**Kick-off: wall display cabinet**

Our customers who have bought teak dining furniture ask for a wall cabinet to stand beside it. They want to show glasses, store crockery, cutlery and linen, and have a surface for pouring drinks that can be put away. Please design one to match the range.

We expect to sell 400 a year. Factory cost should stay under £700.

**Size and moving.** At most 1,700 mm wide, 550 deep and 1,900 high, and 115 kg empty. It has to go up domestic stairs, so it must part without breaking a glued joint, into pieces no taller than 1,200 mm. One person must be able to move the empty cabinet out from the wall on carpet.

**Contents.** Wine glasses 160 mm tall and 80 across, two deep behind glass, and visible from the sides of the room as well as from in front. Dinner plates of 270 mm. A cutlery tray of 420 x 340 mm in a drawer.

**Loads.** 12 kg on each wooden shelf, with sag under 1/200 of its span; 4 kg on a glass shelf; 35 kg on the worktop. The serving surface lies 750 to 1,000 mm above the floor, takes 12 kg at its outer edge, and must not slam if let go.

**Use.** Doors open at least 90 degrees and need 10 to 35 N to start them. Drawers holding 5 kg open at least 250 mm, with a pull under 40 N all the way.

**Safety.** Skirtings are up to 25 mm thick. In place, the cabinet must neither tip nor move when someone pulls with 150 N at 1.6 m.

**Our shop.** We are a small cabinet maker. Tooling money covers cutters and jigs, not moulds or dies. The router takes panels up to 800 mm square, but no more than 300 mm of width on anything longer, up to 1.5 m.

The designer's answer:

**Where it parts, and why the ends turn away**

The stairs decide the first cut. A one-piece cabinet is too tall to carry, so I make a low sideboard and a shallower hutch that lifts off. With the worktop at 660 mm and the top at 1,720, the hutch is 1,060 high, inside the 1,200 limit. Splitting side by side would leave full-height pieces.

The glasses must be seen from the sides of the room. A flat front shows them best from straight ahead, so I angle both outer bays back. The angle costs depth at the ends. The hutch is 265 deep in the middle. At 15 degrees, only about 155 mm would be left for a shelf at the outer end, and two rows of 80 mm glasses need 160. At 7.5 degrees there is 203, and a 180 mm glass shelf fits. The worktop, plinth, frieze and top follow the same line.

The hutch has a glazed cupboard on each side and an open bay between them. Under the open bay is a drop flap, and below everything are three niches 202 mm high. The base has three drawers between two cupboards. I don't line up the hutch's uprights with the base's partitions. The flap wants a wide bay, 698 mm clear, but side-guided drawers that wide would rack on short runners. The drawer bay is therefore 494 clear, and each cupboard gains width, to 457. The price is that the uprights stand about 100 mm outboard of the partitions and bend the worktop a little.

**Boards and edges**

Solid teak panels would match the range, but £700 rules them out. The case is 18 mm teak-veneered plywood, with bought 1 mm teak edging on the show edges. Solid teak is kept to narrow strips, such as the pulls, door frames, plinth, frieze and lippings. Thickness is a mass question. There is about 4.5 m² of board, so 25 mm would add 4.5 x 0.007 x 600 = 19 kg to a cabinet of about 102 kg and break the 115 kg limit. The middle bay's shelf and floor have the longest span. With 150 N spread over 698 mm, a section 252 x 18 and a modulus of 5,000 N/mm², it sags about 1.1 mm, or 2 after years of creep; 3.5 is allowed.

The worktop can't be routed whole: at 1,480 x 452 before its lippings, it is far over 300 wide. I saw a plain board 360 deep and dowel a routed bow 92 deep to its front. Five narrow moulded teak lippings go round it, and one 1 mm veneer sheet covers the joints on top after levelling. The top needs only 264 of board depth, so it is routed in one piece.

**The flap**

Shut, the flap covers the front edge of the compartment floor, and on butt hinges under that floor it would come down a step below the serving surface. I buy three drop-flap hinges, whose pin lies inside the flap's lower edge, 9 mm from each face. Lowered, the flap is flush with the compartment floor, 880 mm above the ground. Its lower corner swings at 12.7 mm from the pin; the floor's edge is 13.5 away, which is why the gap is 4.5 mm.

Two folding stays hold it level. I size them for 150 N at the outer edge: 150 x 0.36 plus about 5 N m for the panel is 59 N m. The stays' line passes 190 mm from the pin, so each pulls 59 / (2 x 0.19) = 155 N, against 400 rated. With the load at a corner, one stay takes about 300 N, and the hinge beside it about 210 of its 250. A plain stay would let the flap slam, so these have a brake in the knee, set to 1.3 N m. A 2 kg magnet keeps the flap shut.

**Drawers without rails**

Rails between the drawers would take height, so the drawers hang from their sides. Bought ball slides would run more easily, but six sawn beech strips serve the cost target better. Each runner is 16 x 8 and lies in a groove 17 high and 6 deep in a 12 mm plywood drawer side. Inside, the drawer is 464 x 390, which takes the tray. A screw through each side runs in a slot in the partition and stops the drawer at 255 mm, with 159 mm of runner still engaged.

That engagement sets the pull. A full drawer weighs about 75 N. At 280 mm of travel only 134 mm would stay engaged, with the weight centred 100 mm ahead of the runners' front ends. The runners would then carry 131 N at the front and 56 N at the rear. At a friction of 0.2 this gives 37 N, and side rubbing brings it to about 40. At 255 the weight lies 75 mm ahead, the runners carry 110 N and 35 N, and the pull is 29 N, or about 32 with side rubbing. That takes waxed runners: at a friction of 0.25 it is back at 40 N. The model shows no waxing, and wax would have to be renewed each year.

**Doors on an angled case**

Both pairs of doors hang on concealed hinges with wedge plates for the 7.5 degrees, and stop at 105. Each cupboard door has a 2 kg magnet 280 mm from its hinged edge. Along the pull's grip it lets go at 13 to 29 N. The pulls are solid teak strips, routed and tongued into the fronts' top edges, so only the glazed doors need bought knobs.

The glazed doors are mortised teak frames round 4 mm toughened glass held by pinned beads. I would rather have no knob there, only a finger cove in the closing edge. But a fingertip can't pull much, so three hinges sprung to 0.5 N m each would have to keep the door shut alone, and 1.5 N m / 0.377 m = 4 N is too little. Each door therefore has a turned teak knob, 355 mm from the hinge pins, and a 2 kg magnet under the frieze, 313 mm from them. With the springs, the door starts at 20 x 313 / 355 + 1.5 / 0.355 = 22 N.

**Standing, rolling and staying put**

Eight bought castors of 50 kg sit behind the plinth, which clears the floor by 10 mm. With everything at its full rating, I estimate 47 kg on each rear castor. That is close, and more castors would cost more. On an uneven floor two may carry the load of the rear four, 4 x 47 / 2 = 94 kg each, so they must be castors of at least 100 kg, chosen once that estimate is worked out in full. Whether such a castor is sold as low as these, and turns clear of the plinth, has still to be checked.

Left free, the cabinet would rock at roughly 90 N at 1.6 m, and it rolls. Two steel brackets therefore tie the top to the wall; their legs reach over a 25 mm skirting. The hutch stands on dry dowels. Two link plates hold it behind, and two 5 x 50 screws come up through the worktop into the uprights, 230 mm from the back. Ignoring the hutch's weight and the brackets, a 150 N push towards the wall at 1.6 m puts 150 x 0.94 / 0.23 / 2 = 307 N on each screw. A pull loads the link plates instead.

**Putting it together**

Boards are edged first, and the worktop and top are glued up with their lippings. The runners are screwed to the partitions, the base is dowelled up round its back, and then it gets its castors. The drawers go in and their stop screws are driven before the worktop closes the case. The hutch is dowelled up and topped. The flap and stays are fitted while its middle back is still out; that back then slides up from below. The hutch is set on the base, gets its middle glass shelf and is tied. The wall brackets are fixed on site, and the other loose shelves and the doors go in last.

**Check against the brief**

- **Size:** met. 1,520 wide, 484 deep and 1,722 high with the wall brackets.
- **Mass:** met, about 102 kg.
- **Parting:** met. Once the wall brackets are undone, four link-plate screws in each side and the two worktop screws free a hutch 1,060 high.
- **Moving on carpet:** to be tested.
- **Contents:** sizes met; the view from the sides of the room is to be tested. The lowest opening for glasses, under the frieze, is 187 mm, and 174 under its magnets; cupboard shelves are 310 deep for the plates.
- **Shelf loads and sag:** met by calculation, with wooden shelves sized for 15 kg, glass for 5 and the worktop for 40. The long glass shelf, with its own 21 N, reaches 71 x 692 / 8 / 1,260 = 5 N/mm²; toughened glass takes 50. The worktop reaches 400 x 494 / 4 / 29,040 = 1.7, and under 3 over a cupboard with the hutch's load; plywood takes 10.
- **Serving surface:** height met at 880, load met by calculation. Not slamming is missed, as the brake's window is narrow: below about 1.2 N m the landing can overload the stays, and from 1.4 the flap stops short of level. Wear alone can shift it that far, so the stays need a fluid damper instead of the brake, at a higher cost; its strength has to be worked out.
- **Door angle:** met, 105 degrees.
- **Door force:** met by calculation, 13 to 29 N on the cupboards and 22 N on the glazed doors. The flap needs 20 x 326 / 359 = 18 N, plus about 7 for its brakes.
- **Drawers:** travel met at 255. The pull is met by calculation on waxed runners, at about 32 N near the stop; on dry ones it can pass 40 N. Not every owner will wax them, so they need a lasting slippery facing, or ball slides in their place.
- **Tipping and moving:** to be tested, with fixings that suit the wall. The castors have no brakes, so safety rests on the brackets.
- **Cost:** not costed. Veneered board and routed pulls serve it; the changes above don't. Parts and hours, with those changes, have to be priced against the £700 before release.

**Open points**

- **Damped stays, stronger castors, drawer runners that need no wax:** not yet in the model that follows, and its release waits for them.

design.py (build123d, millimetres) builds the pieces and their assembly, and ends with product, the parts list, where each made piece names the folder of its shop programs. Its other words: bodies: what moves as one, the first standing still; joins: how the copies of a body hold; joints: a tree, each at 0 in the pose drawn; stops: copies that meet at the end of a range; loops: pins that close a linkage; order: each copy with the way it comes from, and how far; show: about six seconds of the product at work; carries: the load of its use; yearly: how many are made in a year; spec: the ratings, loads, sizes and flows of such a product. Part 1 of 2:

FILE: design.py
"""Teak-veneered wall display cabinet: a sideboard on castors, under a glazed hutch with a drop flap."""
from collections import defaultdict, namedtuple
from math import atan2, cos, degrees, radians, sin, sqrt, tan

from build123d import *


LEFT, RIGHT = -1, 1
SIDES, COPY = {LEFT: "left", RIGHT: "right"}, {LEFT: 1, RIGHT: 2}
MIN, MID, MAX = Align.MIN, Align.CENTER, Align.MAX
X, Y, Z = Vector(1, 0, 0), Vector(0, 1, 0), Vector(0, 0, 1)

# Both sections; the rear edges lie on y = 0
T = 18
EDGE = 1  # teak edging on the boards' show edges
HALF = 740  # half the width of the case
INNER = HALF - T
CANT = 7.5  # the outer bays angle back
SLOPE, COS, MITRE = tan(radians(CANT)), cos(radians(CANT)), tan(radians(CANT / 2))
FIT = 0.2  # glue line of tongues and tenons
PLY, GROOVE_W = 4, 4.4  # backs and drawer bottoms, and their grooves
GROOVE, HOUSED = 5, 4  # depth of those grooves, and how far the plywood enters
REAR = 12  # face of the backs, from the rear edge

# Worktop and top: a board cut to the bow, with narrow moulded lippings of solid teak
SLAB_T, LIP_BEVEL, LIP_R, KINK_R = 22, 11, 5, 150
WORKTOP_Z, HEIGHT = 660, 1720
Slab = namedtuple("Slab", "name depth kink front end corner")  # front, end: the lippings' widths
WORKTOP = Slab("Worktop", depth=480, kink=345, front=28, end=12, corner=30)
TOP = Slab("Top", depth=280, kink=367, front=16, end=20, corner=15)
BOW_Y, BOW_DOWELS = -360, (-560, -280, 0, 280, 560)  # the worktop's board is too large for the router, so its bow is dowelled on
VENEER = 1  # one sheet over the worktop's joints and lippings, laid once they are sanded level

# Base
BASE_D, BASE_KINK = 430, 265  # the front breaks at the partitions' outer faces
BASE_H, DRAWER_BAY = WORKTOP_Z - VENEER - SLAB_T, BASE_KINK - T
PLINTH_Z = 10  # clears a carpet's pile
BOTTOM_Z = 70  # the castors' height; a bottom board for each bay
RAIL_H = 45
RAIL_Z = BASE_H - RAIL_H
BASE_DOWELS = (-50, -190, -320)
PLINTH_DOWELS = (-200, 200), (60, 400)  # along the middle and the canted lengths
BASE_NAILS, PARTITION_NAILS = (100, 380, 620), (250, 430)
CUPBOARD_SHELF_Z, CUPBOARD_SHELF_D, CUPBOARD_STUDS = 350, 310, (-60, -305)
CASTORS = [(s * x, y) for s in SIDES for x, front in ((660, -305), (200, -360)) for y in (-40, front)]  # a pair near each end and partition

# Fronts of the base, and the pulls on their top edges
FRONT_Z, DRAWERS, DRAWER_PITCH, FRONT_GAP = 74, 3, 180, 5
DRAWER_W, DOOR_W, DOOR_GAP = 494, 495, 3
PULL_T, PULL_NOSE, PULL_NOSE_R = 10, 4, 3
PULL_REACH, PULL_DROOP, PULL_FRONT_R, SCALLOP_R = 27, 5, 12, 50
SCALLOP_RUN = sqrt(SCALLOP_R ** 2 - (SCALLOP_R - PULL_REACH + PULL_NOSE) ** 2)
DRAWER_GRIP, DOOR_GRIP, FLAP_GRIP = 160, 235, 380
DOOR_GRIP_X = 312  # from the hinged edge
FLUTE_R, FLUTE_Y, FLUTE_END, FLUTE_DEEP = 6, -11, 10, 2
COVE_Y = -15  # finger cove behind the grip's lip
TONGUE_W, TONGUE_H, TONGUE_END = 6, 8, 2  # it stops short of the edging
DRAWER_H = DRAWER_PITCH - FRONT_GAP - PULL_T
DOOR_H = (DRAWERS - 1) * DRAWER_PITCH + DRAWER_H
DOOR_HINGES, DOOR_CATCH = (70, DOOR_H - 70), 280

# Side-hung drawer boxes
BOX_T, BOX_H, BOX_D, BOX_Z = 12, 130, 414, 25
BOX_FLOOR, BOX_DOWELS, BOX_BACK, BOX_BACK_H = 8, (30, 85), 12, 110
FRONT_DOWEL_Y = -4  # these dowels go deeper into the thicker front
RUNNER_T, RUNNER_H, RUNNER_L, RUNNER_SCREWS = 8, 16, 414, (-175, 0, 175)
TRACK_DEEP, TRACK_H, TRACK_Z, RUNNER_PLAY = 6, 17, 110, 1.1  # high up, near the line of the pull
LEAD_IN, FLARE_L = 3, 5  # at the runner's nose and the groove's mouth
DRAWER_TRAVEL, STOP_Y, STOP_Z = 255, 350, 60  # a stop screw through each side runs in a slot in the partition
STOP_D, STOP_L, SLOT_W, SLOT_DEEP = 6.3, 20, 10, 6.5
RUNNER_Z = FRONT_Z + BOX_Z + TRACK_Z + (TRACK_H - RUNNER_H) / 2  # the drawer hangs by its groove's upper flank
BOX_HALF = DRAWER_BAY - RUNNER_T - RUNNER_PLAY + TRACK_DEEP - BOX_T  # to the sides' inner faces
BOX_BACK_Y = BOX_D - BOX_BACK - BOX_T  # to the back's inner face
SLOT_Y = REAR - BASE_D + STOP_Y - DRAWER_TRAVEL + (SLOT_W - STOP_D) / 2  # centre of the slot's front end, on the partition
SLOTS = [(SLOT_Y + DRAWER_TRAVEL / 2, FRONT_Z - BOTTOM_Z + BOX_Z + STOP_Z + k * DRAWER_PITCH) for k in range(DRAWERS)]

# Hutch
HUTCH_D, HUTCH_KINK = 265, TOP.kink  # the front breaks at the inner uprights' outer faces
HUTCH_TOP, OPEN_BAY = HEIGHT - SLAB_T, HUTCH_KINK - T
HUTCH_H = HUTCH_TOP - WORKTOP_Z
FLOOR_Z, SHELF_Z, GLASS_Z = 862, 1204, 1455
FRIEZE_H = 50
NOTCH_D, RELIEF_R = T + 0.5, 4  # the frieze's notch, with a relief behind the frieze
FRIEZE_DOWELS = (-200, 200), (60, 250)
HUTCH_DOWELS, FOOT_DOWEL = (-45, -165), -120
TIE_D, TIE_SCREWS = 5, {s: (s * (OPEN_BAY + T / 2), -230, 0) for s in SIDES}  # up through the worktop into the uprights
MIDDLE_NAILS, SIDE_NAILS = (-220, 0, 220), (450, 640)
UPSTAND_D, UPSTAND_H = 20, 22  # rail along the back of each wooden shelf
GLASS_T, MIDDLE_GLASS_D, SIDE_GLASS_D = 6, 210, 180
MIDDLE_STUDS, SIDE_STUDS = (-45, -210), (-45, -175)
SHELF_PLAY = 3  # at each end of a loose shelf

# Glazed doors and flap
GLAZED_W, GLAZED_H, FRAME, FRAME_R = 384, 796, 45, 3
REBATE_W, REBATE_D, PANE_T, PANE_PLAY = 8, 12, 4, 1.5
TENON_T, TENON_L, MORTISE_DEEP = 6, 23, 23.5
GLAZED_CATCH = 320  # from the hinged edge
SIGHT_W, SIGHT_H = GLAZED_W - 2 * FRAME, GLAZED_H - 2 * FRAME
BEAD_T, LONG_BEAD = REBATE_D - PANE_T, SIGHT_H + 2 * REBATE_W
LONG_BEAD_PINS, SHORT_BEAD_PINS = (-270, -90, 90, 270), (-100, 100)
GLAZED_HINGES, BUMPER_X = (80, GLAZED_H / 2, GLAZED_H - 80), GLAZED_W - 20
FLAP_W, FLAP_H, FLAP_SWING = 714, 358, 90
FLAP_HINGES, FLAP_GAP = (-290, 0, 290), 4.5  # the gap lets its lower edge swing past the case

# Bought fittings
Hinge = namedtuple("Hinge", "name cup flange holes neck screw")  # concealed; holes: from the door's edge, and along it
DOOR_HINGE = Hinge("Hinge", cup=35, flange=62, holes=[(27.5, z) for z in (-24, 24)], neck=7.6, screw="Screw 3.5x16")
MINI_HINGE = Hinge("Mini hinge", cup=26, flange=50, holes=[(22, z) for z in (-19, 19)], neck=6.5, screw="Screw 3.5x12")
CUP_RIM, CUP_DEEP, FLANGE_T, HINGE_PIN, DOOR_SWING = 4, 11.5, 1.2, Vector(7, -8.5, 0), 105
MOUNT, MOUNT_HOLES = Pos(T / COS, DOOR_GAP, 0) * Rot(0, 0, CANT), [(37, z) for z in (-16, 16)]  # its wedge plate, on the end panel
FLAP_CUP, FLAP_CUP_IN, FLAP_CUP_DEEP, FLAP_CUP_HOLES, FLAP_ARM = 30, 12, 13, (-22, 22), 10
IN_FLOOR, IN_FLAP = Pos(0, T / 2 + FLAP_GAP, T / 2), Location(Plane((0, T / 2, -T / 2), x_dir=-X, z_dir=Y))  # a flap hinge's halves, from its pin
CATCH_L, CATCH_D, CATCH_H, CATCH_EAR, CATCH_SLOTS = 32, 16, 13, 3, [(-12, 10), (12, 10)]
CATCH_SCREW_D, CATCH_SCREW_L = 2.9, 16
STRIKE_L, STRIKE_H, STRIKE_T, STRIKE_HOLES = 30, 12, 1.2, (-10.5, 10.5)
PAD_D, PAD_T, PAD_OUT = 8, DOOR_GAP, 5.75  # rubber pads, on the studs of the glass shelves and behind the glazed doors
CASTOR_PLATE, CASTOR_HOLES, CASTOR_WHEEL, CASTOR_TRAIL, PLATE_T = 42, 32, 50, 19, 2
FOOT_UP, FOOT_OUT, FOOT_X, FOOT_HOLES = 280, 12, 19, (-16, 16)  # the folding stay's foot: up the flap, and off its back
HEAD_UP, HEAD_IN, HEAD_HOLES = 305, 45, [Vector(14.5, 0).rotate(Axis.Z, turn) for turn in (60, 180, 300)]  # its head, on the upright
STAY_W, STAY_T, STAY_PIN, STAY_PLAY, STAY_DRUM, KNEE_BEND = 16, 2.5, 6, 0.1, 28, 20  # the knee stops short of straight, so that it folds by itself
LINK_OFF, ARM_OFF = 4, 6.6  # its upper and lower bars, off the upright
LINK_L, LINK_W, LINK_HOLES = 100, 15, (-41, -25, 25, 41)
BRACKET_X, BRACKET_L, BRACKET_W, BRACKET_HOLES = 550, 80, 40, (-41, -66)
SCREWS = {f"Screw {d}x{length}": (d, length) for d, length in ((3, 12), (3, 16), (3.5, 12), (3.5, 16), (3.5, 20), (4, 16), (TIE_D, 50))}
DOWELS = {"Dowel": (8, 19, 11), "Through dowel": (8, 25, 25), "Drawer dowel": (6, 17.5, 7.5)}  # size, and length each side of the joint
BORES = {"Dowel": (8, 20, 12), "Through dowel": (8, 29, 29), "Drawer dowel": (6, 18.5, 8), "Shelf stud": (5, 9.5, 0), "Stop screw": (5, STOP_L, 0), "Knob": (8, 12.5, 0),
         "Flap hinge": (FLAP_CUP, FLAP_CUP_DEEP + 0.5, 0), **{hinge.name: (hinge.cup, CUP_DEEP + 1, 0) for hinge in (DOOR_HINGE, MINI_HINGE)},
         **{name: (round(0.7 * d, 1), length + 0.5, 0) for name, (d, length) in {**SCREWS, "Catch screw": (CATCH_SCREW_D, CATCH_SCREW_L)}.items()}}
EDGINGS = {"Base end edging": BASE_H - PLINTH_Z, "Partition edging": BASE_H - BOTTOM_Z, "Middle bottom edging": 2 * DRAWER_BAY,  # their lengths
           "Bottom edging": round((INNER - BASE_KINK) / COS) - 0.5, "Cupboard shelf edging": INNER - BASE_KINK - 2 * SHELF_PLAY,
           "Hutch end edging": HUTCH_H, "Upright edging": HUTCH_H - FRIEZE_H, "Middle shelf edging": 2 * OPEN_BAY,
           "Side bay edging": round((INNER - HUTCH_KINK) / COS) - 0.5, "Door edging": DOOR_H, "Drawer edging": DRAWER_H, "Flap edging": FLAP_H}

# The flap turns about a line inside its lower edge, so that it comes down flush with the floor; there the stays' knees meet their stops
FLAP_Y = -HUTCH_D - FLAP_GAP
FLAP_AXIS = Vector(0, FLAP_Y - T / 2, FLOOR_Z + T / 2)
STAY_FOOT, STAY_HEAD = Vector(0, FLAP_Y + FOOT_OUT, FLOOR_Z + FOOT_UP), Vector(0, HEAD_IN - HUTCH_D, FLOOR_Z + HEAD_UP)
STAY_SHUT = STAY_HEAD - STAY_FOOT
STAY_OPEN = (STAY_HEAD - FLAP_AXIS - (STAY_FOOT - FLAP_AXIS).rotate(Axis.X, FLAP_SWING)).length
STAY_L = STAY_OPEN / 2 / cos(radians(KNEE_BEND / 2))
STAY_KNEE = STAY_FOOT + STAY_SHUT / 2 + STAY_SHUT.normalized().rotate(Axis.X, -90) * sqrt(STAY_L ** 2 - STAY_SHUT.length ** 2 / 4)


# ---- Where each copy stands, in the order of assembly
AT, BORED = defaultdict(list), defaultdict(list)  # places of a piece's copies; fixings that go into a copy
JOINS, JOINTS, STOPS, LOOPS, BODIES = [], [], [], [], {"case": []}


def put(piece, places, way=Z, travel=30, **joins):
    """A step that brings copies of a piece to their places, from the side `way`."""
    names = []
    for place in [places] if isinstance(places, Location) else places:
        AT[piece].append(place)
        names.append(f"{piece}-{len(AT[piece])}")
        JOINS.extend([names[-1], other, how] for how, others in joins.items() for other in others)
    return {"put": names, "from": list(way), "travel": travel}


def fix(piece, points, way, *into, frame=Location(), glue=None):
    """A step that drives a row of dowels, screws, nails or studs into the copies named."""
    places = [frame * Location(Plane(point, z_dir=way)) for point in points]
    for copy in into if piece in BORES else ():
        BORED[copy] += [(piece, place) for place in places]
    return put(piece, places, toward(frame, way), glue=(glue or into) if piece in DOWELS else ())


def group(name, steps, way, travel=30):
    """Steps that build something aside, and then put it on."""
    return [{"group": name, "steps": steps}, {"put": ["@" + name], "from": list(way), "travel": travel}]


def unit(*steps):
    """The parts of a bought unit go in together."""
    return {**steps[0], "put": [copy for step in steps for copy in step["put"]]}


def toward(frame, way):
    return (frame * Pos(way)).position - frame.position


def joint(name, kind, steps, at, axis, on="case", **more):
    BODIES[name] = [copy for step in steps for copy in step["put"]]
    JOINTS.append({"name": name, "type": kind, "on": on, "moves": name, "at": list(at), "axis": list(axis), **more})


def canted(s, kink, depth, z, along=0):
    """A frame on the front of an outer bay, with x along it."""
    return Pos(s * kink, -depth, z) * Rot(0, 0, s * CANT) * Pos(s * along, 0, 0)


def band(edging, copy, edge):
    """Edging on a board; the frame lies in the middle of the finished edge, with x along it and y into the board."""
    return put(edging, edge, toward(edge, -Y), glue=[copy])


def edged(step, edging, edge):
    """A board that has its front edge banded before it goes in."""
    return group(f"edged {step['put'][0]}", [step, band(edging, step["put"][0], edge)], step["from"])


def side_bands(edging, copy, foot, width):
    return [band(edging, copy, foot * Pos(s * width / 2, -T / 2, EDGINGS[edging] / 2) * Rot(0, 0, 90 * s) * Rot(0, 90, 0)) for s in SIDES]


def bay_edge(s, kink, depth, z):
    return canted(s, kink, depth, z, (INNER - kink) / COS / 2)


def end_edge(s, kink, depth, z):
    return canted(s, kink, depth, z, (HALF - kink) / COS - T / 2) * Rot(0, 90, 0)


def core_corners(slab):
    """The right half of the board's front edge."""
    x, y = slab.kink - slab.front * MITRE, slab.front - slab.depth
    return (x, y), (HALF, y + (HALF - x) * SLOPE)


def lippings(slab, place, *boards):
    """The last of the boards has the front edge."""
    (_, (x, y)), corners = core_corners(slab), {side: place * canted(s, slab.kink, slab.depth, 0) for s, side in SIDES.items()}
    return [put(f"{slab.name} front lipping", place * Pos(0, -slab.depth, 0), -Y, glue=boards[-1:]),
            *[put(f"{slab.name} corner lipping {side}", corner, toward(corner, -Y), glue=boards[-1:]) for side, corner in corners.items()],
            *[put(f"{slab.name} end lipping", place * Pos(s * x, y / 2, 0) * Rot(0, 0, 90 - 90 * s), toward(place, s * X), glue=boards) for s in SIDES]]


def studs(xs, ys, z, walls, shelf, depth):
    """Four studs between two walls, and the loose shelf on them; glass lies on rubber pads."""
    steps, seats, glass = [], [], "glass" in shelf
    for x, other, wall in zip(xs, xs[::-1], walls):
        places = [Location(Plane((x, y, z - PAD_T * glass), x_dir=Y * (other - x), z_dir=X * (other - x))) for y in ys]
        BORED[wall] += [("Shelf stud", place) for place in places]
        pegs = put("Shelf stud", places, toward(places[0], Z), 12, press=[wall])
        pads = [put("Pad", Pos((place * Pos(0, 0, PAD_OUT)).position), glue=[peg]) for place, peg in zip(places, pegs["put"]) if glass]
        steps += [pegs, *pads]
        seats += unit(*pads or [pegs])["put"]
    place = Pos(sum(xs) / 2, -REAR - SHELF_PLAY - depth / 2, z)
    board = put(shelf, place, -Y, depth + 120, rests=seats)
    return steps + ([board] if glass else edged(board, f"{shelf} edging", place * Pos(0, -depth / 2, T / 2)))


def catch(place, ledge, front):
    """Steps for a magnet under a ledge of the case, and steps for its strike."""
    return ([put("Catch", place, -Z), fix("Catch screw", [(x, y, CATCH_EAR) for x, y in CATCH_SLOTS], Z, ledge, frame=place)],
            [put("Strike", place, toward(place, Y)), fix("Screw 3x12", [(x, 0, CATCH_H / 2) for x in STRIKE_HOLES], Y, front, frame=place)])


def hang(name, s, steps, hinge, door, heights, wall, stile, shut, magnet=None):
    """Hangs a door on concealed hinges, which stop it at DOOR_SWING; `shut` meet when it is closed."""
    places = [door * Pos(0, 0, z) * Rot(0, 90 + 90 * s, 0) for z in heights]  # x runs from the hinged edge across the door
    BORED[stile] += [(hinge.name, place * cup_seat(hinge)) for place in places]
    arms, cups = (put(f"{hinge.name} {part}", places, toward(door, Y)) for part in ("arm", "cup"))
    screws = [fix(hinge.screw, [(x, FLANGE_T, z) for x, z in hinge.holes], Y, stile, frame=place) for place in places]
    pair = [arms["put"][0], cups["put"][0]]
    joint(name, "hinge", steps + [cups] + screws, (places[0] * Pos(HINGE_PIN)).position, s * Z, range=[0, DOOR_SWING], holds_by=magnet or pair)
    STOPS.extend([{"joint": name, "at": 0, "between": shut}, {"joint": name, "at": DOOR_SWING, "between": pair}])
    plates = [put(f"{hinge.name} plate", places, -s * X),
              *[fix("Screw 3.5x16", [(PLATE_T, y, z) for y, z in MOUNT_HOLES], X, wall, frame=place * MOUNT) for place in places]]
    return plates + group(name, steps + [unit(arms, cups)] + screws, toward(door, -Y), 90)


def cup_seat(hinge):
    return Pos(CUP_RIM + hinge.cup / 2, 0, 0) * Rot(-90, 0, 0)


def plinth():
    steps = [put("Plinth middle", Pos(0, -BASE_D, PLINTH_Z), glue=["Middle bottom-1"]),
             fix("Dowel", [(x, T / 2 - BASE_D, BOTTOM_Z) for x in PLINTH_DOWELS[0]], Z, "Plinth middle-1", "Middle bottom-1")]
    for s, side in SIDES.items():
        place, bottom = canted(s, BASE_KINK, BASE_D, PLINTH_Z), f"Bottom {side}-1"
        steps += [put(f"Plinth {side}", place, glue=["Plinth middle-1", bottom, f"Base end {side}-1"]),
                  fix("Dowel", [(s * x, T / 2, BOTTOM_Z - PLINTH_Z) for x in PLINTH_DOWELS[1]], Z, f"Plinth {side}-1", bottom, frame=place)]
    return steps

def base_case():
    walls, low, high = [f"Partition {side}-1" for side in SIDES.values()], BOTTOM_Z + T / 2, RAIL_Z + RAIL_H / 2
    partitions = {s: edged(put(f"Partition {side}", Pos(s * DRAWER_BAY, -REAR, BOTTOM_Z), X), "Partition edging",
                           Pos(s * (DRAWER_BAY + T / 2), -BASE_D, (BOTTOM_Z + BASE_H) / 2) * Rot(0, 90, 0)) for s, side in SIDES.items()}
    steps = [*partitions[LEFT],
             *edged(put("Middle bottom", Pos(0, -REAR, BOTTOM_Z), X, glue=walls), "Middle bottom edging", Pos(0, -BASE_D, low)),
             put("Middle rail", [Pos(0, y, RAIL_Z) for y in (-BASE_D, -REAR - T)], X, glue=walls),
             *partitions[RIGHT]]
    for s, side in SIDES.items():
        wall, mid = f"Partition {side}-1", s * (DRAWER_BAY + T / 2)
        for k in range(DRAWERS):  # the runners' front ends stop the drawers
            place = Location(Plane((s * DRAWER_BAY, RUNNER_L / 2 - BASE_D, RUNNER_Z + k * DRAWER_PITCH), x_dir=Y, z_dir=-s * X))
            steps += [put("Runner", place, -s * X), fix("Screw 3.5x20", [(x, 0, RUNNER_T) for x in RUNNER_SCREWS], Z, wall, frame=place)]
        bottom, front, rear, end = f"Bottom {side}-1", f"Front rail {side}-1", f"Rear rail-{COPY[s]}", f"Base end {side}-1"
        steps += [fix("Through dowel", [(mid, y, low) for y in BASE_DOWELS], s * X, "Middle bottom-1", wall, bottom),
                  fix("Through dowel", [(mid, T / 2 - BASE_D, high)], s * X, "Middle rail-1", wall, front),
                  fix("Through dowel", [(mid, -REAR - T / 2, high)], s * X, "Middle rail-2", wall, rear),
                  *edged(put(f"Bottom {side}", Pos(s * BASE_KINK, -REAR, BOTTOM_Z), s * X, glue=[wall, end]), "Bottom edging", bay_edge(s, BASE_KINK, BASE_D, low)),
                  put(f"Front rail {side}", canted(s, BASE_KINK, BASE_D, RAIL_Z), s * X, glue=[wall, end, "Worktop bow-1"]),
                  put("Rear rail", Pos(s * (BASE_KINK + INNER) / 2, -REAR - T, RAIL_Z), s * X, glue=[wall, end, "Worktop-1"]),
                  fix("Dowel", [(s * INNER, y, low) for y in BASE_DOWELS], s * X, bottom, end),
                  fix("Dowel", [(s * INNER, T / 2 - BASE_D + (INNER - BASE_KINK) * SLOPE, high)], s * X, front, end),
                  fix("Dowel", [(s * INNER, -REAR - T / 2, high)], s * X, rear, end)]
    nails = [(x, z) for x in BASE_NAILS for z in (low, high)] + [(DRAWER_BAY + T / 2, z) for z in PARTITION_NAILS]
    steps.append(put("Base back", Pos(0, -REAR, BOTTOM_Z), Y, glue=walls))
    for s, side in SIDES.items():
        steps += edged(put(f"Base end {side}", Pos(s * INNER, 0, PLINTH_Z), s * X), "Base end edging", end_edge(s, BASE_KINK, BASE_D, (PLINTH_Z + BASE_H) / 2))
    steps.append(fix("Nail", [(s * x, PLY - REAR, z) for s in SIDES for x, z in nails], Y))
    for k, (x, y) in enumerate(CASTORS, 1):
        place = Pos(x, y, BOTTOM_Z) * Rot(0, 0, 180 * (x < 0))
        bottom = f"Bottom {SIDES[x / abs(x)]}-1" if abs(x) > DRAWER_BAY else "Middle bottom-1"
        steps += [put("Castor plate", place, -Z),
                  fix("Screw 4x16", [p.position - PLATE_T * Z for p in GridLocations(CASTOR_HOLES, CASTOR_HOLES, 2, 2)], -Z, bottom, frame=place),
                  put("Castor wheel", place, -Z)]  # as sold it is riveted to its plate, and is swung aside for each screw
        joint(f"castor {k}", "hinge", steps[-1:], place.position, Z)  # the swivel; the wheels roll too, but are one with their hood
    return steps

def base_top():
    rows = [fix("Dowel", [(s * (x + T / 2), y, BASE_H) for y in BASE_DOWELS], Z, f"{wall} {side}-1", "Worktop-1")
            for s, side in SIDES.items() for wall, x in (("Partition", DRAWER_BAY), ("Base end", INNER))]
    JOINS.extend([f"{wall} {side}-1", "Worktop-1", "glue"] for side in SIDES.values() for wall in ("Partition", "Base end"))
    place, boards = Pos(0, 0, BASE_H), ["Worktop-1", "Worktop bow-1"]
    steps = [put("Worktop", place, glue=["Middle rail-2"]), fix("Dowel", [(x, BOW_Y, SLAB_T / 2) for x in BOW_DOWELS], -Y, *boards, frame=place),
             put("Worktop bow", place, -Y, glue=["Worktop-1", "Middle rail-1"]), *lippings(WORKTOP, place, *boards),
             put("Worktop veneer", place * Pos(0, 0, SLAB_T), glue=boards)]
    return rows + group("worktop", steps, Z)


def cupboard(s, side):
    place, door, end = canted(s, BASE_KINK, BASE_D, FRONT_Z, (HALF - BASE_KINK) / COS) * Pos(0, -DOOR_GAP, 0), f"Door {side}-1", f"Base end {side}-1"
    shelf = studs((s * BASE_KINK, s * INNER), CUPBOARD_STUDS, CUPBOARD_SHELF_Z, (f"Partition {side}-1", end), "Cupboard shelf", CUPBOARD_SHELF_D)
    middle = place * Pos(-s * DOOR_W / 2, 0, 0)
    steps = [put(f"Door {side}", place), *side_bands("Door edging", door, middle, DOOR_W), put(f"Door pull {side}", middle * Pos(0, -T, DOOR_H), glue=[door])]
    magnet, strike = catch(place * Pos(-s * DOOR_CATCH, STRIKE_T, RAIL_Z - FRONT_Z) * Rot(0, 180, 0), f"Front rail {side}-1", door)
    pair = magnet[0]["put"] + strike[0]["put"]
    return shelf + magnet + hang(f"{side} door", s, steps + strike, DOOR_HINGE, place, DOOR_HINGES, end, door, pair, pair)


def drawer(k):
    place, front, back = Pos(0, -BASE_D, FRONT_Z + (k - 1) * DRAWER_PITCH), f"Drawer front-{k}", f"Drawer back-{k}"
    box = place * Pos(0, 0, BOX_Z)
    steps = [put("Drawer back", box * Pos(0, BOX_BACK_Y, 0)), put("Drawer bottom", box * Pos(0, -HOUSED, BOX_FLOOR), -Y, glue=[back])]
    for s, side in SIDES.items():
        wall = f"Drawer side {side}-{k}"
        steps += [fix("Drawer dowel", [(s * BOX_HALF, BOX_BACK_Y + BOX_T / 2, z) for z in BOX_DOWELS], s * X, back, wall, frame=box),
                  put(f"Drawer side {side}", box * Pos(s * BOX_HALF, 0, 0), s * X, glue=[back, front]),
                  fix("Drawer dowel", [(s * (BOX_HALF + BOX_T / 2), FRONT_DOWEL_Y, z) for z in BOX_DOWELS], -Y, wall, front, frame=box)]
    steps += [put("Drawer front", place, -Y), *side_bands("Drawer edging", front, place, DRAWER_W), put("Drawer pull", place * Pos(0, -T, DRAWER_H), glue=[front])]
    stops = [fix("Stop screw", [(s * BOX_HALF, STOP_Y, STOP_Z)], -s * X, f"Drawer side {side}-{k}", frame=box) for s, side in SIDES.items()]
    joint(f"drawer {k}", "slide", steps + stops, place.position, -Y, range=[0, DRAWER_TRAVEL])  # with the stop screws undone, it comes right out
    STOPS.extend([{"joint": f"drawer {k}", "at": 0, "between": [front, f"Runner-{k}"]},
                  {"joint": f"drawer {k}", "at": DRAWER_TRAVEL, "between": stops[0]["put"] + ["Partition left-1"]}])
    return group(f"drawer {k}", steps, -Y, BOX_D + 70) + stops


def hutch_case():
    walls, levels = [f"Upright {side}-1" for side in SIDES.values()], (FLOOR_Z + T / 2, SHELF_Z + T / 2)
    frieze_z = HUTCH_TOP - FRIEZE_H
    uprights = {s: edged(put(f"Upright {side}", Pos(s * OPEN_BAY, 0, WORKTOP_Z), X), "Upright edging",
                         Pos(s * (OPEN_BAY + T / 2), -HUTCH_D, (WORKTOP_Z + frieze_z) / 2) * Rot(0, 90, 0)) for s, side in SIDES.items()}
    steps = [*uprights[LEFT], put("Middle floor", Pos(0, -REAR, FLOOR_Z), X, glue=walls),
             *edged(put("Middle shelf", Pos(0, -REAR, SHELF_Z), X, glue=walls), "Middle shelf edging", Pos(0, -HUTCH_D, levels[1])),
             *uprights[RIGHT],
             put("Middle upstand", Pos(0, -REAR, SHELF_Z + T), glue=["Middle shelf-1"]),
             put("Frieze middle", Pos(0, -HUTCH_D, frieze_z), glue=walls + ["Top-1"]),
             fix("Dowel", [(x, T / 2 - HUTCH_D, HUTCH_TOP) for x in FRIEZE_DOWELS[0]], Z, "Frieze middle-1", "Top-1")]
    for s, side in SIDES.items():
        wall, end, floor, shelf = f"Upright {side}-1", f"Hutch end {side}-1", f"Floor {side}-1", f"Side shelf-{COPY[s]}"
        rows, mid = list(zip(levels, ("Middle floor-1", "Middle shelf-1"), (floor, shelf))), s * (HUTCH_KINK + INNER) / 2
        frieze = canted(s, HUTCH_KINK, HUTCH_D, frieze_z)
        steps += [*[fix("Through dowel", [(s * (OPEN_BAY + T / 2), y, z) for y in HUTCH_DOWELS], s * X, inner, wall, outer) for z, inner, outer in rows],
                  *edged(put(f"Floor {side}", Pos(s * HUTCH_KINK, -REAR, FLOOR_Z), s * X, glue=[wall, end]),
                         "Side bay edging", bay_edge(s, HUTCH_KINK, HUTCH_D, levels[0])),
                  *edged(put("Side shelf", Pos(s * HUTCH_KINK, -REAR, SHELF_Z + T * (s < 0)) * Rot(0, 90 - 90 * s, 0), s * X, glue=[wall, end]),
                         "Side bay edging", bay_edge(s, HUTCH_KINK, HUTCH_D, levels[1])),
                  put("Side upstand", Pos(mid, -REAR, SHELF_Z + T), glue=[shelf]),
                  *[fix("Dowel", [(s * INNER, y, z) for y in HUTCH_DOWELS], s * X, outer, end) for z, inner, outer in rows],
                  put("Side back", Pos(mid, -REAR, WORKTOP_Z), s * X, glue=[wall, end]),
                  *edged(put(f"Hutch end {side}", Pos(s * INNER, 0, WORKTOP_Z), s * X),
                         "Hutch end edging", end_edge(s, HUTCH_KINK, HUTCH_D, WORKTOP_Z + HUTCH_H / 2)),
                  fix("Nail", [(s * x, PLY - REAR, z) for x in SIDE_NAILS for z in levels], Y),
                  put(f"Frieze {side}", frieze, glue=["Frieze middle-1", end, "Top-1"]),
                  fix("Dowel", [(s * x, T / 2, FRIEZE_H) for x in FRIEZE_DOWELS[1]], Z, f"Frieze {side}-1", "Top-1", frame=frieze)]
        for copy, x in ((wall, s * (OPEN_BAY + T / 2)), (end, s * (INNER + T / 2))):
            JOINS.append([copy, "Top-1", "glue"])
            steps += [fix("Dowel", [(x, y, HUTCH_TOP) for y in HUTCH_DOWELS], Z, copy, "Top-1"),
                      fix("Dowel", [(x, FOOT_DOWEL, WORKTOP_Z)], -Z, copy, "Worktop veneer-1", "Worktop-1", glue=[copy])]  # dry in the worktop
    top = Pos(0, 0, HEIGHT) * Rot(0, 180, 0)
    return steps + group("top", [put("Top", top), *lippings(TOP, top, "Top-1")], Z)


def stay(s, side):
    """A folding stay with a brake in its knee; its frames have y into the case and z off the upright."""
    foot, head = (Pos(point + s * OPEN_BAY * X) * Rot(0, -90 * s, 0) for point in (STAY_FOOT, STAY_HEAD))
    lower, upper = (frame * Rot(0, 0, degrees(atan2(way.Y, s * way.Z))) for frame, way in ((foot, STAY_KNEE - STAY_FOOT), (head, STAY_KNEE - STAY_HEAD)))
    parts = [put(f"Stay {part}", place, -s * X) for part, place in (("foot", foot), ("arm", lower), ("link", upper), ("head", upper))]
    screws = fix("Screw 4x16", [(x, PLATE_T - FOOT_OUT, FOOT_X) for x in FOOT_HOLES], Y, "Flap-1", frame=foot)
    knee = parts[1]["put"] + parts[2]["put"]
    BODIES["flap"] += parts[0]["put"] + screws["put"]
    joint(f"{side} stay", "hinge", parts[1:2], foot.position, X, on="flap")
    joint(f"{side} knee", "hinge", parts[2:3], (lower * Pos(STAY_L, 0, 0)).position, X, on=f"{side} stay", holds_by=knee)
    LOOPS.append({"between": [f"{side} knee", "case"], "at": list(head.position), "axis": list(X)})
    STOPS.append({"joint": "flap", "at": FLAP_SWING, "between": knee})
    return [unit(*parts), screws, fix("Screw 3.5x16", [at + PLATE_T * Z for at in HEAD_HOLES], Z, f"Upright {side}-1", frame=upper)]


def flap():
    place, hinges = Pos(0, FLAP_Y, FLOOR_Z), [Pos(FLAP_AXIS + x * X) for x in FLAP_HINGES]
    steps, strike = catch(Pos(0, FLAP_Y + STRIKE_T, SHELF_Z) * Rot(0, 180, 0), "Middle shelf-1", "Flap-1")
    pair, screws = steps[0]["put"] + strike[0]["put"], {}
    panel = [put("Flap", place), *side_bands("Flap edging", "Flap-1", place, FLAP_W), put("Flap pull", place * Pos(0, -T, FLAP_H), glue=["Flap-1"]), *strike]
    arms, cups = (put(f"Flap hinge {part}", hinges, Y) for part in ("arm", "cup"))
    for copy, half in (("Flap-1", IN_FLAP), ("Middle floor-1", IN_FLOOR)):
        BORED[copy] += [("Flap hinge", hinge * half * Pos(0, FLAP_CUP_IN, 0)) for hinge in hinges]
        screws[copy] = [fix("Screw 3.5x16", [(x, FLAP_CUP_IN, FLANGE_T) for x in FLAP_CUP_HOLES], Z, copy, frame=hinge * half) for hinge in hinges]
    joint("flap", "hinge", panel + [cups] + screws["Flap-1"], FLAP_AXIS, X, range=[0, FLAP_SWING], holds_by=pair)
    STOPS.append({"joint": "flap", "at": 0, "between": pair})
    steps += [{"group": "flap", "steps": panel + [unit(arms, cups)] + screws["Flap-1"]},
              {"put": ["@flap"], "path": [[0, 0, FLAP_CUP_DEEP + 2], [0, -60, 0]]}, *screws["Middle floor-1"], *stay(LEFT, "left"), *stay(RIGHT, "right")]
    return steps + [put("Middle back", Pos(0, -REAR, WORKTOP_Z), -Z, HUTCH_H + 20, glue=["Upright left-1", "Upright right-1"]),  # glued from behind once it is in
                    fix("Nail", [(x, PLY - REAR, z + T / 2) for x in MIDDLE_NAILS for z in (FLOOR_Z, SHELF_Z)], Y)]


def glazed(s, side):
    place, k = canted(s, HUTCH_KINK, HUTCH_D, FLOOR_Z, (HALF - HUTCH_KINK) / COS) * Pos(0, -DOOR_GAP, 0), COPY[s]
    middle, end = place * Pos(-s * GLAZED_W / 2, 0, GLAZED_H / 2), f"Hutch end {side}-1"
    shelf = studs((s * HUTCH_KINK, s * INNER), SIDE_STUDS, GLASS_Z, (f"Upright {side}-1", end), "Side glass shelf", SIDE_GLASS_D)
    stile, rails, inward = f"Hinge stile-{k}", [f"Door rail-{k}", f"Upper door rail {side}-1"], toward(place, Y)
    outer, inner, upper, lower = (middle * Rot(0, turn, 0) * Pos(sight / 2, 0, 0)  # x runs from the glass across the frame
                                  for turn, sight in ((90 - 90 * s, SIGHT_W), (90 + 90 * s, SIGHT_W), (-90, SIGHT_H), (90, SIGHT_H)))
    steps = [put("Hinge stile", outer), put("Door rail", lower, toward(inner, X), glue=[stile]),
             put(f"Upper door rail {side}", upper, toward(inner, X), glue=[stile]),
             put("Closing stile", inner, toward(inner, X), glue=rails),
             put("Pane", middle * Pos(0, -REBATE_D, -PANE_PLAY), inward, rests=rails[:1]),  # the beads are pressed against it and pinned
             put("Long bead", [outer, inner], inward), put("Short bead", [upper, lower], inward)]
    for edge, pins in ((outer, LONG_BEAD_PINS), (inner, LONG_BEAD_PINS), (upper, SHORT_BEAD_PINS), (lower, SHORT_BEAD_PINS)):
        steps.append(fix("Bead pin", [(0, -BEAD_T / 2, z) for z in pins], -X, frame=edge))
    steps.append(put("Pad", [place * Pos(-s * BUMPER_X, 0, z + T / 2) * Rot(-90, 0, 0) for z in (SHELF_Z - FLOOR_Z, 0)], inward, glue=[f"Closing stile-{k}"]))
    shut, closing = [steps[-1]["put"][0], f"Side bay edging-{2 * k}"], f"Closing stile-{k}"
    knob = inner * Location(Plane((FRAME / 2, -T, 0), z_dir=-Y))  # at half height, so that one stile suits both doors
    BORED[closing].append(("Knob", knob))
    steps.append(put("Knob", knob, toward(knob, Z), glue=[closing]))
    magnet, strike = catch(place * Pos(-s * GLAZED_CATCH, STRIKE_T, HUTCH_TOP - FRIEZE_H - FLOOR_Z) * Rot(0, 180, 0), f"Frieze {side}-1", rails[1])
    pair = magnet[0]["put"] + strike[0]["put"]
    return shelf + magnet + hang(f"{side} glazed door", s, steps + strike, MINI_HINGE, place, GLAZED_HINGES, end, stile, shut, pair)


def links(s, side):
    """A plate ties the hutch down behind and a screw in front; with these undone it lifts off its dry dowels."""
    place = Pos(s * (HALF - LINK_W / 2), 0, (BASE_H + WORKTOP_Z) / 2)
    tie = fix("Screw 5x50", [TIE_SCREWS[s]], -Z, f"Upright {side}-1", frame=Pos(0, 0, BASE_H))
    return [{"put": tie["put"], "path": [[0, 0, -120], [0, -BASE_D, 0]]}, put("Link plate", place, Y),
            *[fix("Screw 3x16", [(0, PLATE_T, z)], Y, f"{'Hutch' if z > 0 else 'Base'} end {side}-1", frame=place) for z in LINK_HOLES]]


def restraint(s, side):
    """Against tipping and rolling: it is plugged to the wall, and screwed to the top once the unit has been rolled under it."""
    place = Pos(s * BRACKET_X, 0, HEIGHT)
    return [put("Wall bracket", place, Y, BRACKET_L + 10), fix("Screw 4x16", [(0, y, PLATE_T) for y in BRACKET_HOLES], Z, "Top-1", frame=place)]


ORDER = plinth() + group("base case", base_case(), Z, 80) + [step for k in range(DRAWERS) for step in drawer(k + 1)]
ORDER += base_top() + group("hutch", hutch_case() + flap(), Z)
ORDER += studs((-OPEN_BAY, OPEN_BAY), MIDDLE_STUDS, GLASS_Z, ("Upright left-1", "Upright right-1"), "Middle glass shelf", MIDDLE_GLASS_D)
ORDER += [step for part in (links, restraint, glazed, cupboard) for hand in SIDES.items() for step in part(*hand)]


# ---- Features that several pieces share
def bore(piece):
    """The holes for the dowels, screws and studs that go into this piece."""
    home = AT[piece][0].inverse()
    for fixing, place in BORED[f"{piece}-1"]:
        d, below, above = BORES[fixing]
        with Locations(home * place * Pos(0, 0, above)):
            Cylinder(d / 2, below + above, align=(MID, MID, MAX), mode=Mode.SUBTRACT)


def outward(s):
    return MIN if s == RIGHT else MAX


def back_groove(x):
    with Locations((x, -REAR, 0)):
        Box(2 * GROOVE, GROOVE_W, HUTCH_H, align=(MID, MIN, MIN), mode=Mode.SUBTRACT)


def floor_groove(length, deep):
    Box(length, deep, GROOVE_W, align=(MID, MID, MIN), mode=Mode.SUBTRACT)


def pull_groove(x, z):
    with Locations((x, -T / 2, z)):
        Box(2 * HALF, TONGUE_W + FIT, 2 * (TONGUE_H + FIT), mode=Mode.SUBTRACT)


def flute(at, r, length, turn=(0, 0, 0)):
    """The track of a ball cutter, along x."""
    with BuildSketch() as half:
        SlotCenterToCenter(length, 2 * r)
        split(bisect_by=Plane.XZ)
    track = revolve(half.sketch, Axis.X, mode=Mode.PRIVATE)
    with Locations(Location(at, turn)):
        add(track, mode=Mode.SUBTRACT)


def mould_edge(part, outer):
    """Bevel and round nose on the edges that `outer` picks."""
    chamfer(part.edges().group_by(Axis.Z)[-1].filter_by(outer), LIP_BEVEL)
    for z in (SLAB_T - LIP_BEVEL, 0):
        fillet(part.edges().filter_by(Plane.XY).filter_by_position(Axis.Z, z - 0.01, z + 0.01).filter_by(outer), LIP_R)


def screw_holes(places, d=3):
    with Locations(places):
        CounterSinkHole(d / 2 + 0.2, d, counter_sink_angle=90)


# ---- Boards and strips
def board(piece, size, align):
    with BuildPart() as part:
        Box(*size, align=align)
        bore(piece)
    return part.part


def shaped(piece, corners, height):
    with BuildPart() as part:
        with BuildSketch():
            Polygon(*corners, align=None)
        extrude(amount=height, dir=Z)
        bore(piece)
    return part.part

def end_section(s, kink, depth):
    """The front edge is bevelled to the cant."""
    depth -= EDGE / COS
    return [(0, 0), (0, (INNER - kink) * SLOPE - depth), (s * T, (HALF - kink) * SLOPE - depth), (s * T, 0)]


def end_panel(piece, s, kink, depth, height):
    with BuildPart() as part:
        add(shaped(piece, end_section(s, kink, depth), height))
        back_groove(0)
    return part.part


def canted_board(piece, s, kink, depth):
    wide, depth = INNER - kink, depth - EDGE / COS
    return shaped(piece, [(0, 0), (0, REAR - depth), (s * wide, REAR - depth + wide * SLOPE), (s * wide, 0)], T)


def middle_strip(piece, kink, height):
    return shaped(piece, [(-kink, 0), (kink, 0), (kink - T * MITRE, T), (T * MITRE - kink, T)], height)


def canted_strip(piece, s, kink, height, inner_cut=MITRE):
    length = (INNER - kink) / COS
    return shaped(piece, [(0, 0), (s * length, 0), (s * (length + T * SLOPE), T), (s * T * inner_cut, T)], height)


def bowed(piece, slab, rear):
    right = [*core_corners(slab), (HALF, rear)]
    return shaped(piece, right + [(-x, y) for x, y in reversed(right)], SLAB_T)


def moulded(slab):
    """The worktop or the top as a whole."""
    tip, kink, depth = HALF + slab.end, slab.kink, slab.depth
    short = depth - (tip - kink) * SLOPE
    with BuildPart() as whole:
        with BuildSketch() as plan:
            Polygon((-tip, 0), (-tip, -short), (-kink, -depth), (kink, -depth), (tip, -short), (tip, 0), align=None)
            fillet(plan.vertices().group_by(Axis.Y)[1], slab.corner)
            fillet(plan.vertices().group_by(Axis.Y)[0], KINK_R)
        extrude(amount=SLAB_T)
        mould_edge(whole, lambda edge: edge.center().Y < -0.1)
    return whole.part


def lipping(slab, frame, corners):
    """The length of the moulded front edge that lies within `corners`."""
    with BuildPart() as part:
        add(frame.inverse() * moulded(slab))
        with BuildSketch():
            Polygon(*corners, align=None)
        extrude(amount=2 * SLAB_T, both=True, mode=Mode.INTERSECT)
    return part.part


def make_front_lipping(slab):
    right = [(slab.kink - y * MITRE, y) for y in (-T, slab.front)]
    return lipping(slab, Pos(0, -slab.depth, 0), right + [(-x, y) for x, y in reversed(right)])


def make_corner_lipping(slab, s):
    """Its back is cut square where it passes the board's corner and meets the end lipping."""
    w, far = slab.front, (HALF - slab.kink) / COS + slab.front * SLOPE
    corners = [(-T * MITRE, -T), (far + 2 * T, -T), (far + 2 * T, w - 2 * T * SLOPE), (far, w), (w * MITRE, w)]
    return lipping(slab, canted(s, slab.kink, slab.depth, 0), [(s * x, y) for x, y in corners])


def make_end_lipping(slab):
    with BuildPart() as part:
        Box(slab.end, -core_corners(slab)[1][1], SLAB_T, align=(MIN, MID, MIN))
        mould_edge(part, lambda edge: edge.center().X > slab.end - 0.1)
    return part.part

def pull(length, grip, x=0):
    """A lipping for the top edge of a front, swept out into a grip; y = 0 is the front's face."""
    with BuildPart() as part:
        with BuildSketch(Plane.XY.offset(-PULL_DROOP)):
            with Locations((0, -PULL_NOSE)):
                Rectangle(length, T + PULL_NOSE, align=(MID, MIN))
            with Locations((x, -PULL_NOSE)):
                Rectangle(grip + 2 * SCALLOP_RUN, PULL_REACH - PULL_NOSE, align=(MID, MAX))
            with Locations([(x + s * (grip / 2 + SCALLOP_RUN), -PULL_NOSE - SCALLOP_R) for s in SIDES]):
                Circle(SCALLOP_R, mode=Mode.SUBTRACT)
        extrude(amount=PULL_DROOP + PULL_T)
        fillet(part.edges().group_by(Axis.Z)[-1].filter_by_position(Axis.Y, 1 - PULL_REACH, 0), PULL_NOSE_R)
        with BuildSketch(Plane.YZ) as section:
            with Locations((-PULL_REACH, PULL_T)):
                Rectangle(PULL_REACH + T, PULL_DROOP + PULL_T, align=(MIN, MAX))
            fillet(section.vertices().group_by(Axis.X)[0].sort_by(Axis.Y)[-1], PULL_FRONT_R)
            with Locations((COVE_Y - FLUTE_R, 0)):
                RectangleRounded(2 * (PULL_REACH + T), T, FLUTE_R, align=(MIN, MAX), mode=Mode.SUBTRACT)
        extrude(amount=length, both=True, mode=Mode.INTERSECT)
        flute((x, FLUTE_Y, PULL_T + FLUTE_R - FLUTE_DEEP), FLUTE_R, grip - 2 * FLUTE_END)
        with Locations((0, T / 2, 0)):
            Box(length - 2 * TONGUE_END, TONGUE_W, TONGUE_H, align=(MID, MID, MAX))
    return part.part


# ---- Base
def make_base_end(s):
    return end_panel(f"Base end {SIDES[s]}", s, BASE_KINK, BASE_D, BASE_H - PLINTH_Z)


def make_partition(s):
    with BuildPart() as partition:
        add(board(f"Partition {SIDES[s]}", (T, BASE_D - REAR - EDGE, BASE_H - BOTTOM_Z), (outward(s), MAX, MIN)))
        with BuildSketch(Plane.YZ):  # slots for the drawers' stop screws
            with Locations(SLOTS):
                SlotCenterToCenter(DRAWER_TRAVEL, SLOT_W)
        extrude(amount=s * SLOT_DEEP, mode=Mode.SUBTRACT)
    return partition.part


def make_middle_bottom():
    return board("Middle bottom", (2 * DRAWER_BAY, BASE_D - REAR - EDGE, T), (MID, MAX, MIN))


def make_bottom(s):
    return canted_board(f"Bottom {SIDES[s]}", s, BASE_KINK, BASE_D)


def make_middle_rail():
    return board("Middle rail", (2 * DRAWER_BAY, T, RAIL_H), (MID, MIN, MIN))


def make_front_rail(s):
    return canted_strip(f"Front rail {SIDES[s]}", s, BASE_KINK, RAIL_H, SLOPE)


def make_rear_rail():
    return board("Rear rail", (INNER - BASE_KINK, T, RAIL_H), (MID, MIN, MIN))


def make_plinth_middle():
    return middle_strip("Plinth middle", BASE_KINK, BOTTOM_Z - PLINTH_Z)


def make_plinth(s):
    return canted_strip(f"Plinth {SIDES[s]}", s, BASE_KINK, BOTTOM_Z - PLINTH_Z)


def make_base_back():
    return board("Base back", (2 * (INNER + HOUSED), PLY, BASE_H - BOTTOM_Z), (MID, MIN, MIN))


def make_worktop():
    with BuildPart() as worktop:
        add(board("Worktop", (2 * HALF, -BOW_Y, SLAB_T), (MID, MAX, MIN)))
        screw_holes([Location(at, (180, 0, 0)) for at in TIE_SCREWS.values()], TIE_D)
    return worktop.part


def make_worktop_bow():
    return bowed("Worktop bow", WORKTOP, BOW_Y)


def make_worktop_veneer():
    """Its edge is sanded into the lippings' bevel"""
    with BuildPart() as veneer:
        extrude(Pos(0, 0, -SLAB_T) * moulded(WORKTOP).faces().sort_by(Axis.Z)[-1], VENEER, dir=Z)
        with Locations(list(TIE_SCREWS.values())):
            Hole(TIE_D / 2 + 0.2)
        bore("Worktop veneer")
    return veneer.part


def make_cupboard_shelf():
    with BuildPart() as shelf:
        with Locations((0, CUPBOARD_SHELF_D / 2, 0)):
            Box(EDGINGS["Cupboard shelf edging"], CUPBOARD_SHELF_D - EDGE, T, align=(MID, MAX, MIN))
    return shelf.part


def make_door(s):
    with BuildPart() as door:
        with Locations((-s * DOOR_W / 2, 0, 0)):
            Box(DOOR_W - 2 * EDGE, T, DOOR_H, align=(MID, MAX, MIN))
        pull_groove(0, DOOR_H)
        bore(f"Door {SIDES[s]}")
    return door.part


def make_door_pull(s):
    return pull(DOOR_W, DOOR_GRIP, s * (DOOR_W / 2 - DOOR_GRIP_X))


def make_runner():
    with BuildPart() as runner:
        Box(RUNNER_L, RUNNER_H, RUNNER_T, align=(MID, MID, MIN))
        chamfer(runner.edges().group_by(Axis.Z)[-1].sort_by(Axis.X)[0], LEAD_IN)
        screw_holes([(x, 0, RUNNER_T) for x in RUNNER_SCREWS], 3.5)
    return runner.part


def make_drawer_front():
    with BuildPart() as front:
        Box(DRAWER_W - 2 * EDGE, T, DRAWER_H, align=(MID, MAX, MIN))
        pull_groove(0, DRAWER_H)
        with BuildSketch(Plane.XZ):  # stopped groove for the bottom
            with Locations((0, BOX_Z + BOX_FLOOR + GROOVE_W / 2)):
                SlotCenterToCenter(2 * (BOX_HALF + GROOVE), GROOVE_W)
        extrude(amount=GROOVE, mode=Mode.SUBTRACT)
        bore("Drawer front")
    return front.part


def make_drawer_side(s):
    with BuildPart() as side:
        Box(BOX_T, BOX_D, BOX_H, align=(outward(s), MIN, MIN))
        with BuildSketch(Plane.YZ.offset(s * BOX_T)):  # the groove that rides on the runner, flared at its mouth
            flank = [(0, TRACK_H / 2), (BOX_D - FLARE_L, TRACK_H / 2), (BOX_D, TRACK_H / 2 + LEAD_IN)]
            Polygon(*[(y, TRACK_Z - z) for y, z in flank], *[(y, TRACK_Z + z) for y, z in reversed(flank)], align=None)
        extrude(amount=TRACK_DEEP, both=True, mode=Mode.SUBTRACT)
        with Locations((0, BOX_D / 2, BOX_FLOOR)):
            floor_groove(2 * GROOVE, BOX_D)
        bore(f"Drawer side {SIDES[s]}")
    return side.part


def make_drawer_back():
    with BuildPart() as back:
        Box(2 * BOX_HALF, BOX_T, BOX_BACK_H, align=(MID, MIN, MIN))
        with Locations((0, 0, BOX_FLOOR)):
            floor_groove(2 * BOX_HALF, 2 * GROOVE)
        bore("Drawer back")
    return back.part


def make_drawer_bottom():
    return board("Drawer bottom", (2 * (BOX_HALF + HOUSED), BOX_BACK_Y + 2 * HOUSED, PLY), (MID, MIN, MIN))


def make_drawer_pull():
    return pull(DRAWER_W, DRAWER_GRIP)


# ---- Hutch
def make_hutch_end(s):
    return end_panel(f"Hutch end {SIDES[s]}", s, HUTCH_KINK, HUTCH_D, HUTCH_H)


def make_upright(s):
    with BuildPart() as upright:
        with BuildSketch(Plane.YZ):
            Rectangle(HUTCH_D - EDGE, HUTCH_H, align=(MAX, MIN))
            with Locations((NOTCH_D - HUTCH_D, HUTCH_H - FRIEZE_H)):
                Rectangle(NOTCH_D, FRIEZE_H, align=(MAX, MIN), mode=Mode.SUBTRACT)
                Circle(RELIEF_R, align=(MID, MIN), mode=Mode.SUBTRACT)
        extrude(amount=s * T)
        back_groove(0)
        back_groove(s * T)
        bore(f"Upright {SIDES[s]}")
    return upright.part


def make_middle_floor():
    """Its front edge has no edging: the flap covers it, shut or lowered."""
    return board("Middle floor", (2 * OPEN_BAY, HUTCH_D - REAR, T), (MID, MAX, MIN))


def make_middle_shelf():
    return board("Middle shelf", (2 * OPEN_BAY, HUTCH_D - REAR - EDGE, T), (MID, MAX, MIN))


def make_floor(s):
    return canted_board(f"Floor {SIDES[s]}", s, HUTCH_KINK, HUTCH_D)


def make_side_shelf():
    return canted_board("Side shelf", RIGHT, HUTCH_KINK, HUTCH_D)


def make_middle_upstand():
    return board("Middle upstand", (2 * OPEN_BAY, UPSTAND_D, UPSTAND_H), (MID, MAX, MIN))


def make_side_upstand():
    return board("Side upstand", (INNER - HUTCH_KINK, UPSTAND_D, UPSTAND_H), (MID, MAX, MIN))


def make_middle_back():
    return board("Middle back", (2 * (OPEN_BAY + HOUSED), PLY, HUTCH_H), (MID, MIN, MIN))


def make_side_back():
    return board("Side back", (INNER - HUTCH_KINK + 2 * HOUSED, PLY, HUTCH_H), (MID, MIN, MIN))


def make_frieze_middle():
    return middle_strip("Frieze middle", HUTCH_KINK, FRIEZE_H)


def make_frieze(s):
    return canted_strip(f"Frieze {SIDES[s]}", s, HUTCH_KINK, FRIEZE_H)


def make_top():
    return bowed("Top", TOP, 0)


def make_flap():
    with BuildPart() as panel:
        Box(FLAP_W - 2 * EDGE, T, FLAP_H, align=(MID, MAX, MIN))
        pull_groove(0, FLAP_H)
        bore("Flap")
    return panel.part


def make_flap_pull():
    return pull(FLAP_W, FLAP_GRIP)


def stile():
    with BuildPart() as part:
        Box(FRAME, T, GLAZED_H, align=(MIN, MAX, MID))
        fillet(part.edges().filter_by(Axis.Z).group_by(Axis.Y)[0].sort_by(Axis.X)[-1], FRAME_R)
        Box(REBATE_W, REBATE_D, GLAZED_H, align=(MIN, MAX, MID), mode=Mode.SUBTRACT)
        with BuildSketch(Plane.YZ):  # open mortises
            with Locations([(-T / 2, s * GLAZED_H / 2) for s in SIDES]):
                SlotCenterToCenter(2 * (FRAME - REBATE_W), TENON_T, rotation=90)
        extrude(amount=MORTISE_DEEP, mode=Mode.SUBTRACT)
    return part.part


def make_hinge_stile():
    with BuildPart() as part:
        add(stile())
        bore("Hinge stile")
    return part.part


def make_closing_stile():
    with BuildPart() as part:
        add(stile())
        bore("Closing stile")
    return part.part


def make_door_rail():
    """The back shoulders reach into the stiles' rebates."""
    with BuildPart() as rail:
        Box(FRAME, T, SIGHT_W, align=(MIN, MAX, MID))
        Box(REBATE_W, REBATE_D, SIGHT_W, align=(MIN, MAX, MID), mode=Mode.SUBTRACT)
        with Locations((REBATE_W, 0, 0)):
            Box(FRAME - REBATE_W, REBATE_D, SIGHT_W + 2 * REBATE_W, align=(MIN, MAX, MID))
        with Locations((REBATE_W, -T / 2, 0)):
            Box(FRAME - REBATE_W, TENON_T - FIT, SIGHT_W + 2 * TENON_L, align=(MIN, MID, MID))
    return rail.part


def make_upper_door_rail(s):
    """It carries the strike."""
    with BuildPart() as rail:
        add(make_door_rail())
        bore(f"Upper door rail {SIDES[s]}")
    return rail.part


def make_long_bead():
    return board("Long bead", (REBATE_W, BEAD_T, LONG_BEAD), (MIN, MAX, MID))


def make_short_bead():
    return board("Short bead", (REBATE_W, BEAD_T, SIGHT_W), (MIN, MAX, MID))


# ---- Bought: outer and mounting sizes as sold, small roundings left off
PANE = SIGHT_W + 2 * (REBATE_W - PANE_PLAY), PANE_T, SIGHT_H + 2 * (REBATE_W - PANE_PLAY)
MIDDLE_GLASS = 2 * (OPEN_BAY - SHELF_PLAY), MIDDLE_GLASS_D, GLASS_T
SIDE_GLASS = INNER - HUTCH_KINK - 2 * SHELF_PLAY, SIDE_GLASS_D, GLASS_T


def make_pane():
    return board("Pane", PANE, (MID, MIN, MID))


def make_middle_glass_shelf():
    return board("Middle glass shelf", MIDDLE_GLASS, (MID, MID, MIN))


def make_side_glass_shelf():
    return board("Side glass shelf", SIDE_GLASS, (MID, MID, MIN))


def make_edging(piece):
    return board(piece, (EDGINGS[piece], EDGE, T), (MID, MIN, MID))


def turned(*corners):
    with BuildPart() as part:
        with BuildSketch(Plane.XZ):
            Polygon((0, corners[0][1]), *corners, (0, corners[-1][1]), align=None)
        revolve(axis=Axis.Z)
    return part.part


def make_dowel(piece):
    d, below, above = DOWELS[piece]
    r = (d - 0.05) / 2
    return turned((r - 1, above), (r, above - 1), (r, 1 - below), (r - 1, -below))


def make_screw(piece):
    d, length = SCREWS[piece]
    return turned((d, 0), (d / 2, -d / 2), (d / 2, 1.2 * d - length), (0.1, -length))


def make_catch_screw():
    r = CATCH_SCREW_D / 2
    return turned((1.8, 2.4), (2.75, 1.4), (2.75, 0), (r, 0), (r, 2.3 - CATCH_SCREW_L), (0.3, -CATCH_SCREW_L))
